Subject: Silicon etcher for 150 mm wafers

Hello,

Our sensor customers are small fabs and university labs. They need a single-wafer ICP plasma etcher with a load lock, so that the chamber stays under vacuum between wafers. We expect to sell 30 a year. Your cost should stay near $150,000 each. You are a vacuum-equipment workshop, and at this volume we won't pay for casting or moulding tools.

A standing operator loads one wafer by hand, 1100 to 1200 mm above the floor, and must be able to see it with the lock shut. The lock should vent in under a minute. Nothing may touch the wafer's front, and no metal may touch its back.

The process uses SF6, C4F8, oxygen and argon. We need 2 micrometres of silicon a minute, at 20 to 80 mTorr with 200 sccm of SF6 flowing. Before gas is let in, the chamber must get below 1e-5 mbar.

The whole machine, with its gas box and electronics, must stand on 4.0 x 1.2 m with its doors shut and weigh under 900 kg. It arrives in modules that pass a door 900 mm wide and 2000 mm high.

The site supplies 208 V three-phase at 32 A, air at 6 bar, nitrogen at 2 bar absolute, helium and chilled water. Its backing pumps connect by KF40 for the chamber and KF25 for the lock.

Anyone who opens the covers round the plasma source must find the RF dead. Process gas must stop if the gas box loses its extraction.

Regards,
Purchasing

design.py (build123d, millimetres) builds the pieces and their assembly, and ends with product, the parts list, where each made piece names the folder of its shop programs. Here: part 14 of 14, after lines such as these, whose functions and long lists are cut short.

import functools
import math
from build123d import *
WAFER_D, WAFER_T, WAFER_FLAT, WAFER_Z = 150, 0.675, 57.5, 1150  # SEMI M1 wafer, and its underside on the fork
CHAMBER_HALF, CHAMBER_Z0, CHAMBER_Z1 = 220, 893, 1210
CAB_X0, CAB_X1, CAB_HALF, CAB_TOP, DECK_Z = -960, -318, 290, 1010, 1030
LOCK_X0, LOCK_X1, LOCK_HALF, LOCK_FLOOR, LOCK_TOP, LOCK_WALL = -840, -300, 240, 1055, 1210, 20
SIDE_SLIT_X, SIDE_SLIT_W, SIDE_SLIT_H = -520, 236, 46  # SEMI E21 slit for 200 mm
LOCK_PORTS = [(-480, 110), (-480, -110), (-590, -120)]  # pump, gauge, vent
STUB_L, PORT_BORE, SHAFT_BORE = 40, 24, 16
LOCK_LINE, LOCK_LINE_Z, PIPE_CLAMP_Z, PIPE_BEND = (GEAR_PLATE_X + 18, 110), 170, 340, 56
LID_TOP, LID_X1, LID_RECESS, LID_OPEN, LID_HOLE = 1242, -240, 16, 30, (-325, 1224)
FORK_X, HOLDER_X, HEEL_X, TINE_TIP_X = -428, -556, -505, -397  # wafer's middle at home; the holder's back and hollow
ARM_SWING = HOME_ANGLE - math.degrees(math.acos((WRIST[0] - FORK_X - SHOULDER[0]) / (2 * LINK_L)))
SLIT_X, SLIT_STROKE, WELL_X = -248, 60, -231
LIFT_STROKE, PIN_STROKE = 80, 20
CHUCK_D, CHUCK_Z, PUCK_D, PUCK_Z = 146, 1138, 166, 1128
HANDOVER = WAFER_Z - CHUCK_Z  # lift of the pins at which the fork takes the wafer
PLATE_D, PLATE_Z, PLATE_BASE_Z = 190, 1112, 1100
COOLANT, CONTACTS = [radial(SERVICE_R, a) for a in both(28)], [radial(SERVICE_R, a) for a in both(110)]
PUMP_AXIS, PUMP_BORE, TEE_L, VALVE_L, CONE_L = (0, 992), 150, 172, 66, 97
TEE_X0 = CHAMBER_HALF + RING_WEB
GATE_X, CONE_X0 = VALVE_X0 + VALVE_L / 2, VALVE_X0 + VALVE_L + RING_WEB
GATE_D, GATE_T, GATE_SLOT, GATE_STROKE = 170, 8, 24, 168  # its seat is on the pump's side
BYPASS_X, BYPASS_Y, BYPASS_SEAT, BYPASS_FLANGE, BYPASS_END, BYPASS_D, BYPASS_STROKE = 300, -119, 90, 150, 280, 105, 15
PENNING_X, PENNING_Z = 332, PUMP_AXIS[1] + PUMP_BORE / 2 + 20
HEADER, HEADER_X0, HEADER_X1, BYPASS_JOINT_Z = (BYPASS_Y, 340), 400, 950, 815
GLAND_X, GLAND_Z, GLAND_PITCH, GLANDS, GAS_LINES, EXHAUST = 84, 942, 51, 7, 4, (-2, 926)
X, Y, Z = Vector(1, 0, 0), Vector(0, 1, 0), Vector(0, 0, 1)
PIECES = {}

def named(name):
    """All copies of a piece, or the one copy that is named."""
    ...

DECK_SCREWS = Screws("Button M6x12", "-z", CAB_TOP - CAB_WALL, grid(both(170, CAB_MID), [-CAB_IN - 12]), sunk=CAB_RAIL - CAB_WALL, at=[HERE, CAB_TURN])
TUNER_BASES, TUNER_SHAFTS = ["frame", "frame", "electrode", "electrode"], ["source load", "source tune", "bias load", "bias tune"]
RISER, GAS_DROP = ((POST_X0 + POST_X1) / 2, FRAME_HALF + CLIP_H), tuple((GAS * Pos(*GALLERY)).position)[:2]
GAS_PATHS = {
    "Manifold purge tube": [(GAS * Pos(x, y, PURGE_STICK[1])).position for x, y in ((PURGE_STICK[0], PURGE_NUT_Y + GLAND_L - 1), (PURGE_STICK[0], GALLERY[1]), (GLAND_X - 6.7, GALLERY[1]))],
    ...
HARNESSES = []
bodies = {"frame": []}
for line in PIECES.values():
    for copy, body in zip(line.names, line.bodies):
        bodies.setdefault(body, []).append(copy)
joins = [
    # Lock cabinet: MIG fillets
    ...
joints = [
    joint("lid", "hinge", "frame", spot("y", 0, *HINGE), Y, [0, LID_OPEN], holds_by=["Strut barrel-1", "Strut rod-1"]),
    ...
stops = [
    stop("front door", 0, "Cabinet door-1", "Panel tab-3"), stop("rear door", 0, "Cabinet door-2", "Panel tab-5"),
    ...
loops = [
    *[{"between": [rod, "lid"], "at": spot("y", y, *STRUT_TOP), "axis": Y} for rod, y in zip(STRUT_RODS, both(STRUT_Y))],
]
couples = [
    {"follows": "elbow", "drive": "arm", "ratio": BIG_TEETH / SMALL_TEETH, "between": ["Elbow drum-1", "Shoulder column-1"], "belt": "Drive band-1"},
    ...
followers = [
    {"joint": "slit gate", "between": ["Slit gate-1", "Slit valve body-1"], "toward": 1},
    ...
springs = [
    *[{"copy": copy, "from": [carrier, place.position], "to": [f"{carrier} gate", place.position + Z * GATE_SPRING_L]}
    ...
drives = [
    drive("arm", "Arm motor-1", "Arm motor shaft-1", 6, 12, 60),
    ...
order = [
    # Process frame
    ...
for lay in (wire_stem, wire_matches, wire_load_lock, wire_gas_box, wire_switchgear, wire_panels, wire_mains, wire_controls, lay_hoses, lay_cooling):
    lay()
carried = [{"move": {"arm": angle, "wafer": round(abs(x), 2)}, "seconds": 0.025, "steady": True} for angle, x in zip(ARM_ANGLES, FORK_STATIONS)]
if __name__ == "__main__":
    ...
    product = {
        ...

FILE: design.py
        "pieces": {name: line.listed() for name, line in PIECES.items()},
        "bodies": bodies, "joins": joins, "joints": joints, "stops": stops, "loops": loops, "couples": couples, "followers": followers, "springs": springs, "drives": drives, "order": order,
        "harnesses": [harness.listed() for harness in HARNESSES],
        "bends": [["Catch leaf-1", roller] for roller in named("Catch roller")],
        "tools": [{"on": "Fork tine-1", "at": (FORK_X, 0, WAFER_Z), "payload_kg": 0.2}, {"on": "Puck face-1", "at": (0, 0, CHUCK_Z), "payload_kg": 0.2}],  # a wafer on its carrier
        "show": [
            # Unload: the pins lift the wafer, the fork reaches under it and carries it to the lock
            {"move": {"slit": SLIT_STROKE, "pins": PIN_STROKE}, "seconds": 0.3},
            {"move": {"arm": ARM_SWING}, "seconds": 0.5},
            {"move": {"pins": HANDOVER}, "seconds": 0.1},
            *carried[-2::-1],
            # The lid opens only while the slit is shut
            {"move": {"slit": 0}, "seconds": 0.2},
            {"move": {"lid": LID_OPEN}, "seconds": 1},
            {"move": {"lid": 0}, "seconds": 1},
            # Load
            {"move": {"slit": SLIT_STROKE}, "seconds": 0.2},
            *carried[1:],
            {"move": {"pins": PIN_STROKE}, "seconds": 0.1},
            {"move": {"arm": 0}, "seconds": 0.5},
            # Rough the chamber, hand over to the turbopump, raise the wafer to the source, tune and etch
            {"move": {"slit": 0, "pins": 0, "bypass": BYPASS_STROKE, "rotor": 360}, "seconds": 0.3},
            {"move": {"electrode": LIFT_STROKE, "throttle": GATE_STROKE, "bypass": 0, "rotor": 1080}, "seconds": 0.6},
            {"move": {**{name: 720 for name in TUNER_SHAFTS}, "throttle": GATE_STROKE / 3, "rotor": 1800}, "seconds": 0.5},
            {"move": {"electrode": 0, "throttle": 0, "rotor": 2520}, "seconds": 0.4},
        ],
        "spec": {
            "grams": 790000,
            "wafer": WAFER_D, "mbar": 1e-6, "bake_c": 60, "bar": 6, "range_c": [10, 60], "rpm": 36000, "volts": 208, "watts": 5000,
            "hot": {heater: 60 for heater in named("Wall heater")},
            "meets": ["SF6 plasma", "C4F8 plasma", "O2 plasma", "Ar plasma"],
            "vacuum": ["Chamber-1", "Lock body-1", "Lock lid-1", "Slit valve body-1", "Source base-1", "Source cylinder-1", "Source lid-1", "Tee tube-1", "Valve half-1", "Valve half-2", "Neck flange-1", "Cone-1"],
            "wetted": ["Liner-1", "Source cylinder-1", "Shower plate-1", "Puck-1", "Puck face-1", "Skirt-1", "Gas manifold-1"],
            "loads": [{"in": "Cooling plate-1", "bar": 4}, {"in": "Bypass cylinder-1", "bar": 6}, {"in": "Gas manifold-1", "bar": 2},
                      # The air's weight on what closes the vacuum
                      {"on": "Lock lid-1", "newtons": 24000, "way": -Z}, {"on": "Lid pane-1", "newtons": 8700, "way": -Z}, {"on": "Source lid-1", "newtons": 7900, "way": -Z}],
            "flows": [
                {"of": "vacuum", "bar": 1, "in": (PENNING_X, *PUMP_AXIS), "out": (CONE_X0 + CONE_L / 2, *PUMP_AXIS), "open": {"throttle": GATE_STROKE}, "shut": {"throttle": 0}, "bore": 140},
                {"of": "vacuum", "bar": 1, "in": (BYPASS_X, *PUMP_AXIS), "out": (HEADER_X1 - 10, *HEADER), "open": {"bypass": BYPASS_STROKE}, "shut": {"bypass": 0}, "bore": 12},
                {"of": "water", "bar": 4, "in": (*COOLANT[0], PLATE_BASE_Z - 14), "out": (*COOLANT[1], PLATE_BASE_Z - 14), "bore": 4},
                {"of": "SF6", "bar": 1, "in": (*GAS_DROP, GLAND_Z), "out": Vector(GAS_PATHS["Gas top line"][-1]) + 5 * Y, "bore": 4},
            ],
            "mates": [
                ["Puck face-1", "wafer chuck 150", (0, 0, CHUCK_Z), Z],
                ["Slit valve body-1", "slit 200 low", (-CHAMBER_HALF, 0, WAFER_Z), X],
                ["Lock body-1", "slit 200", (SIDE_SLIT_X, -LOCK_HALF, WAFER_Z), -Y],
                ["Flange ISO160-2", "ISO-K160 flange", (TEE_X0 + TEE_L, *PUMP_AXIS), X],
                ["Flange ISO200-1", "ISO-K200 flange", (CONE_X0 + CONE_L, *PUMP_AXIS), X],
                ["Flange KF40-3", "KF40 flange", (HEADER_X1, *HEADER), X],
                ["Flange KF25-7", "KF25 flange", (PENNING_X, 0, PENNING_Z), Z],
                ["Flange KF25-4", "KF25 flange", (*LOCK_LINE, LOCK_LINE_Z), -Z],
                ["Port stub-1", "KF25 flange", (*LOCK_PORTS[0], DECK_Z - STUB_L), -Z],
            ],
        },
    }
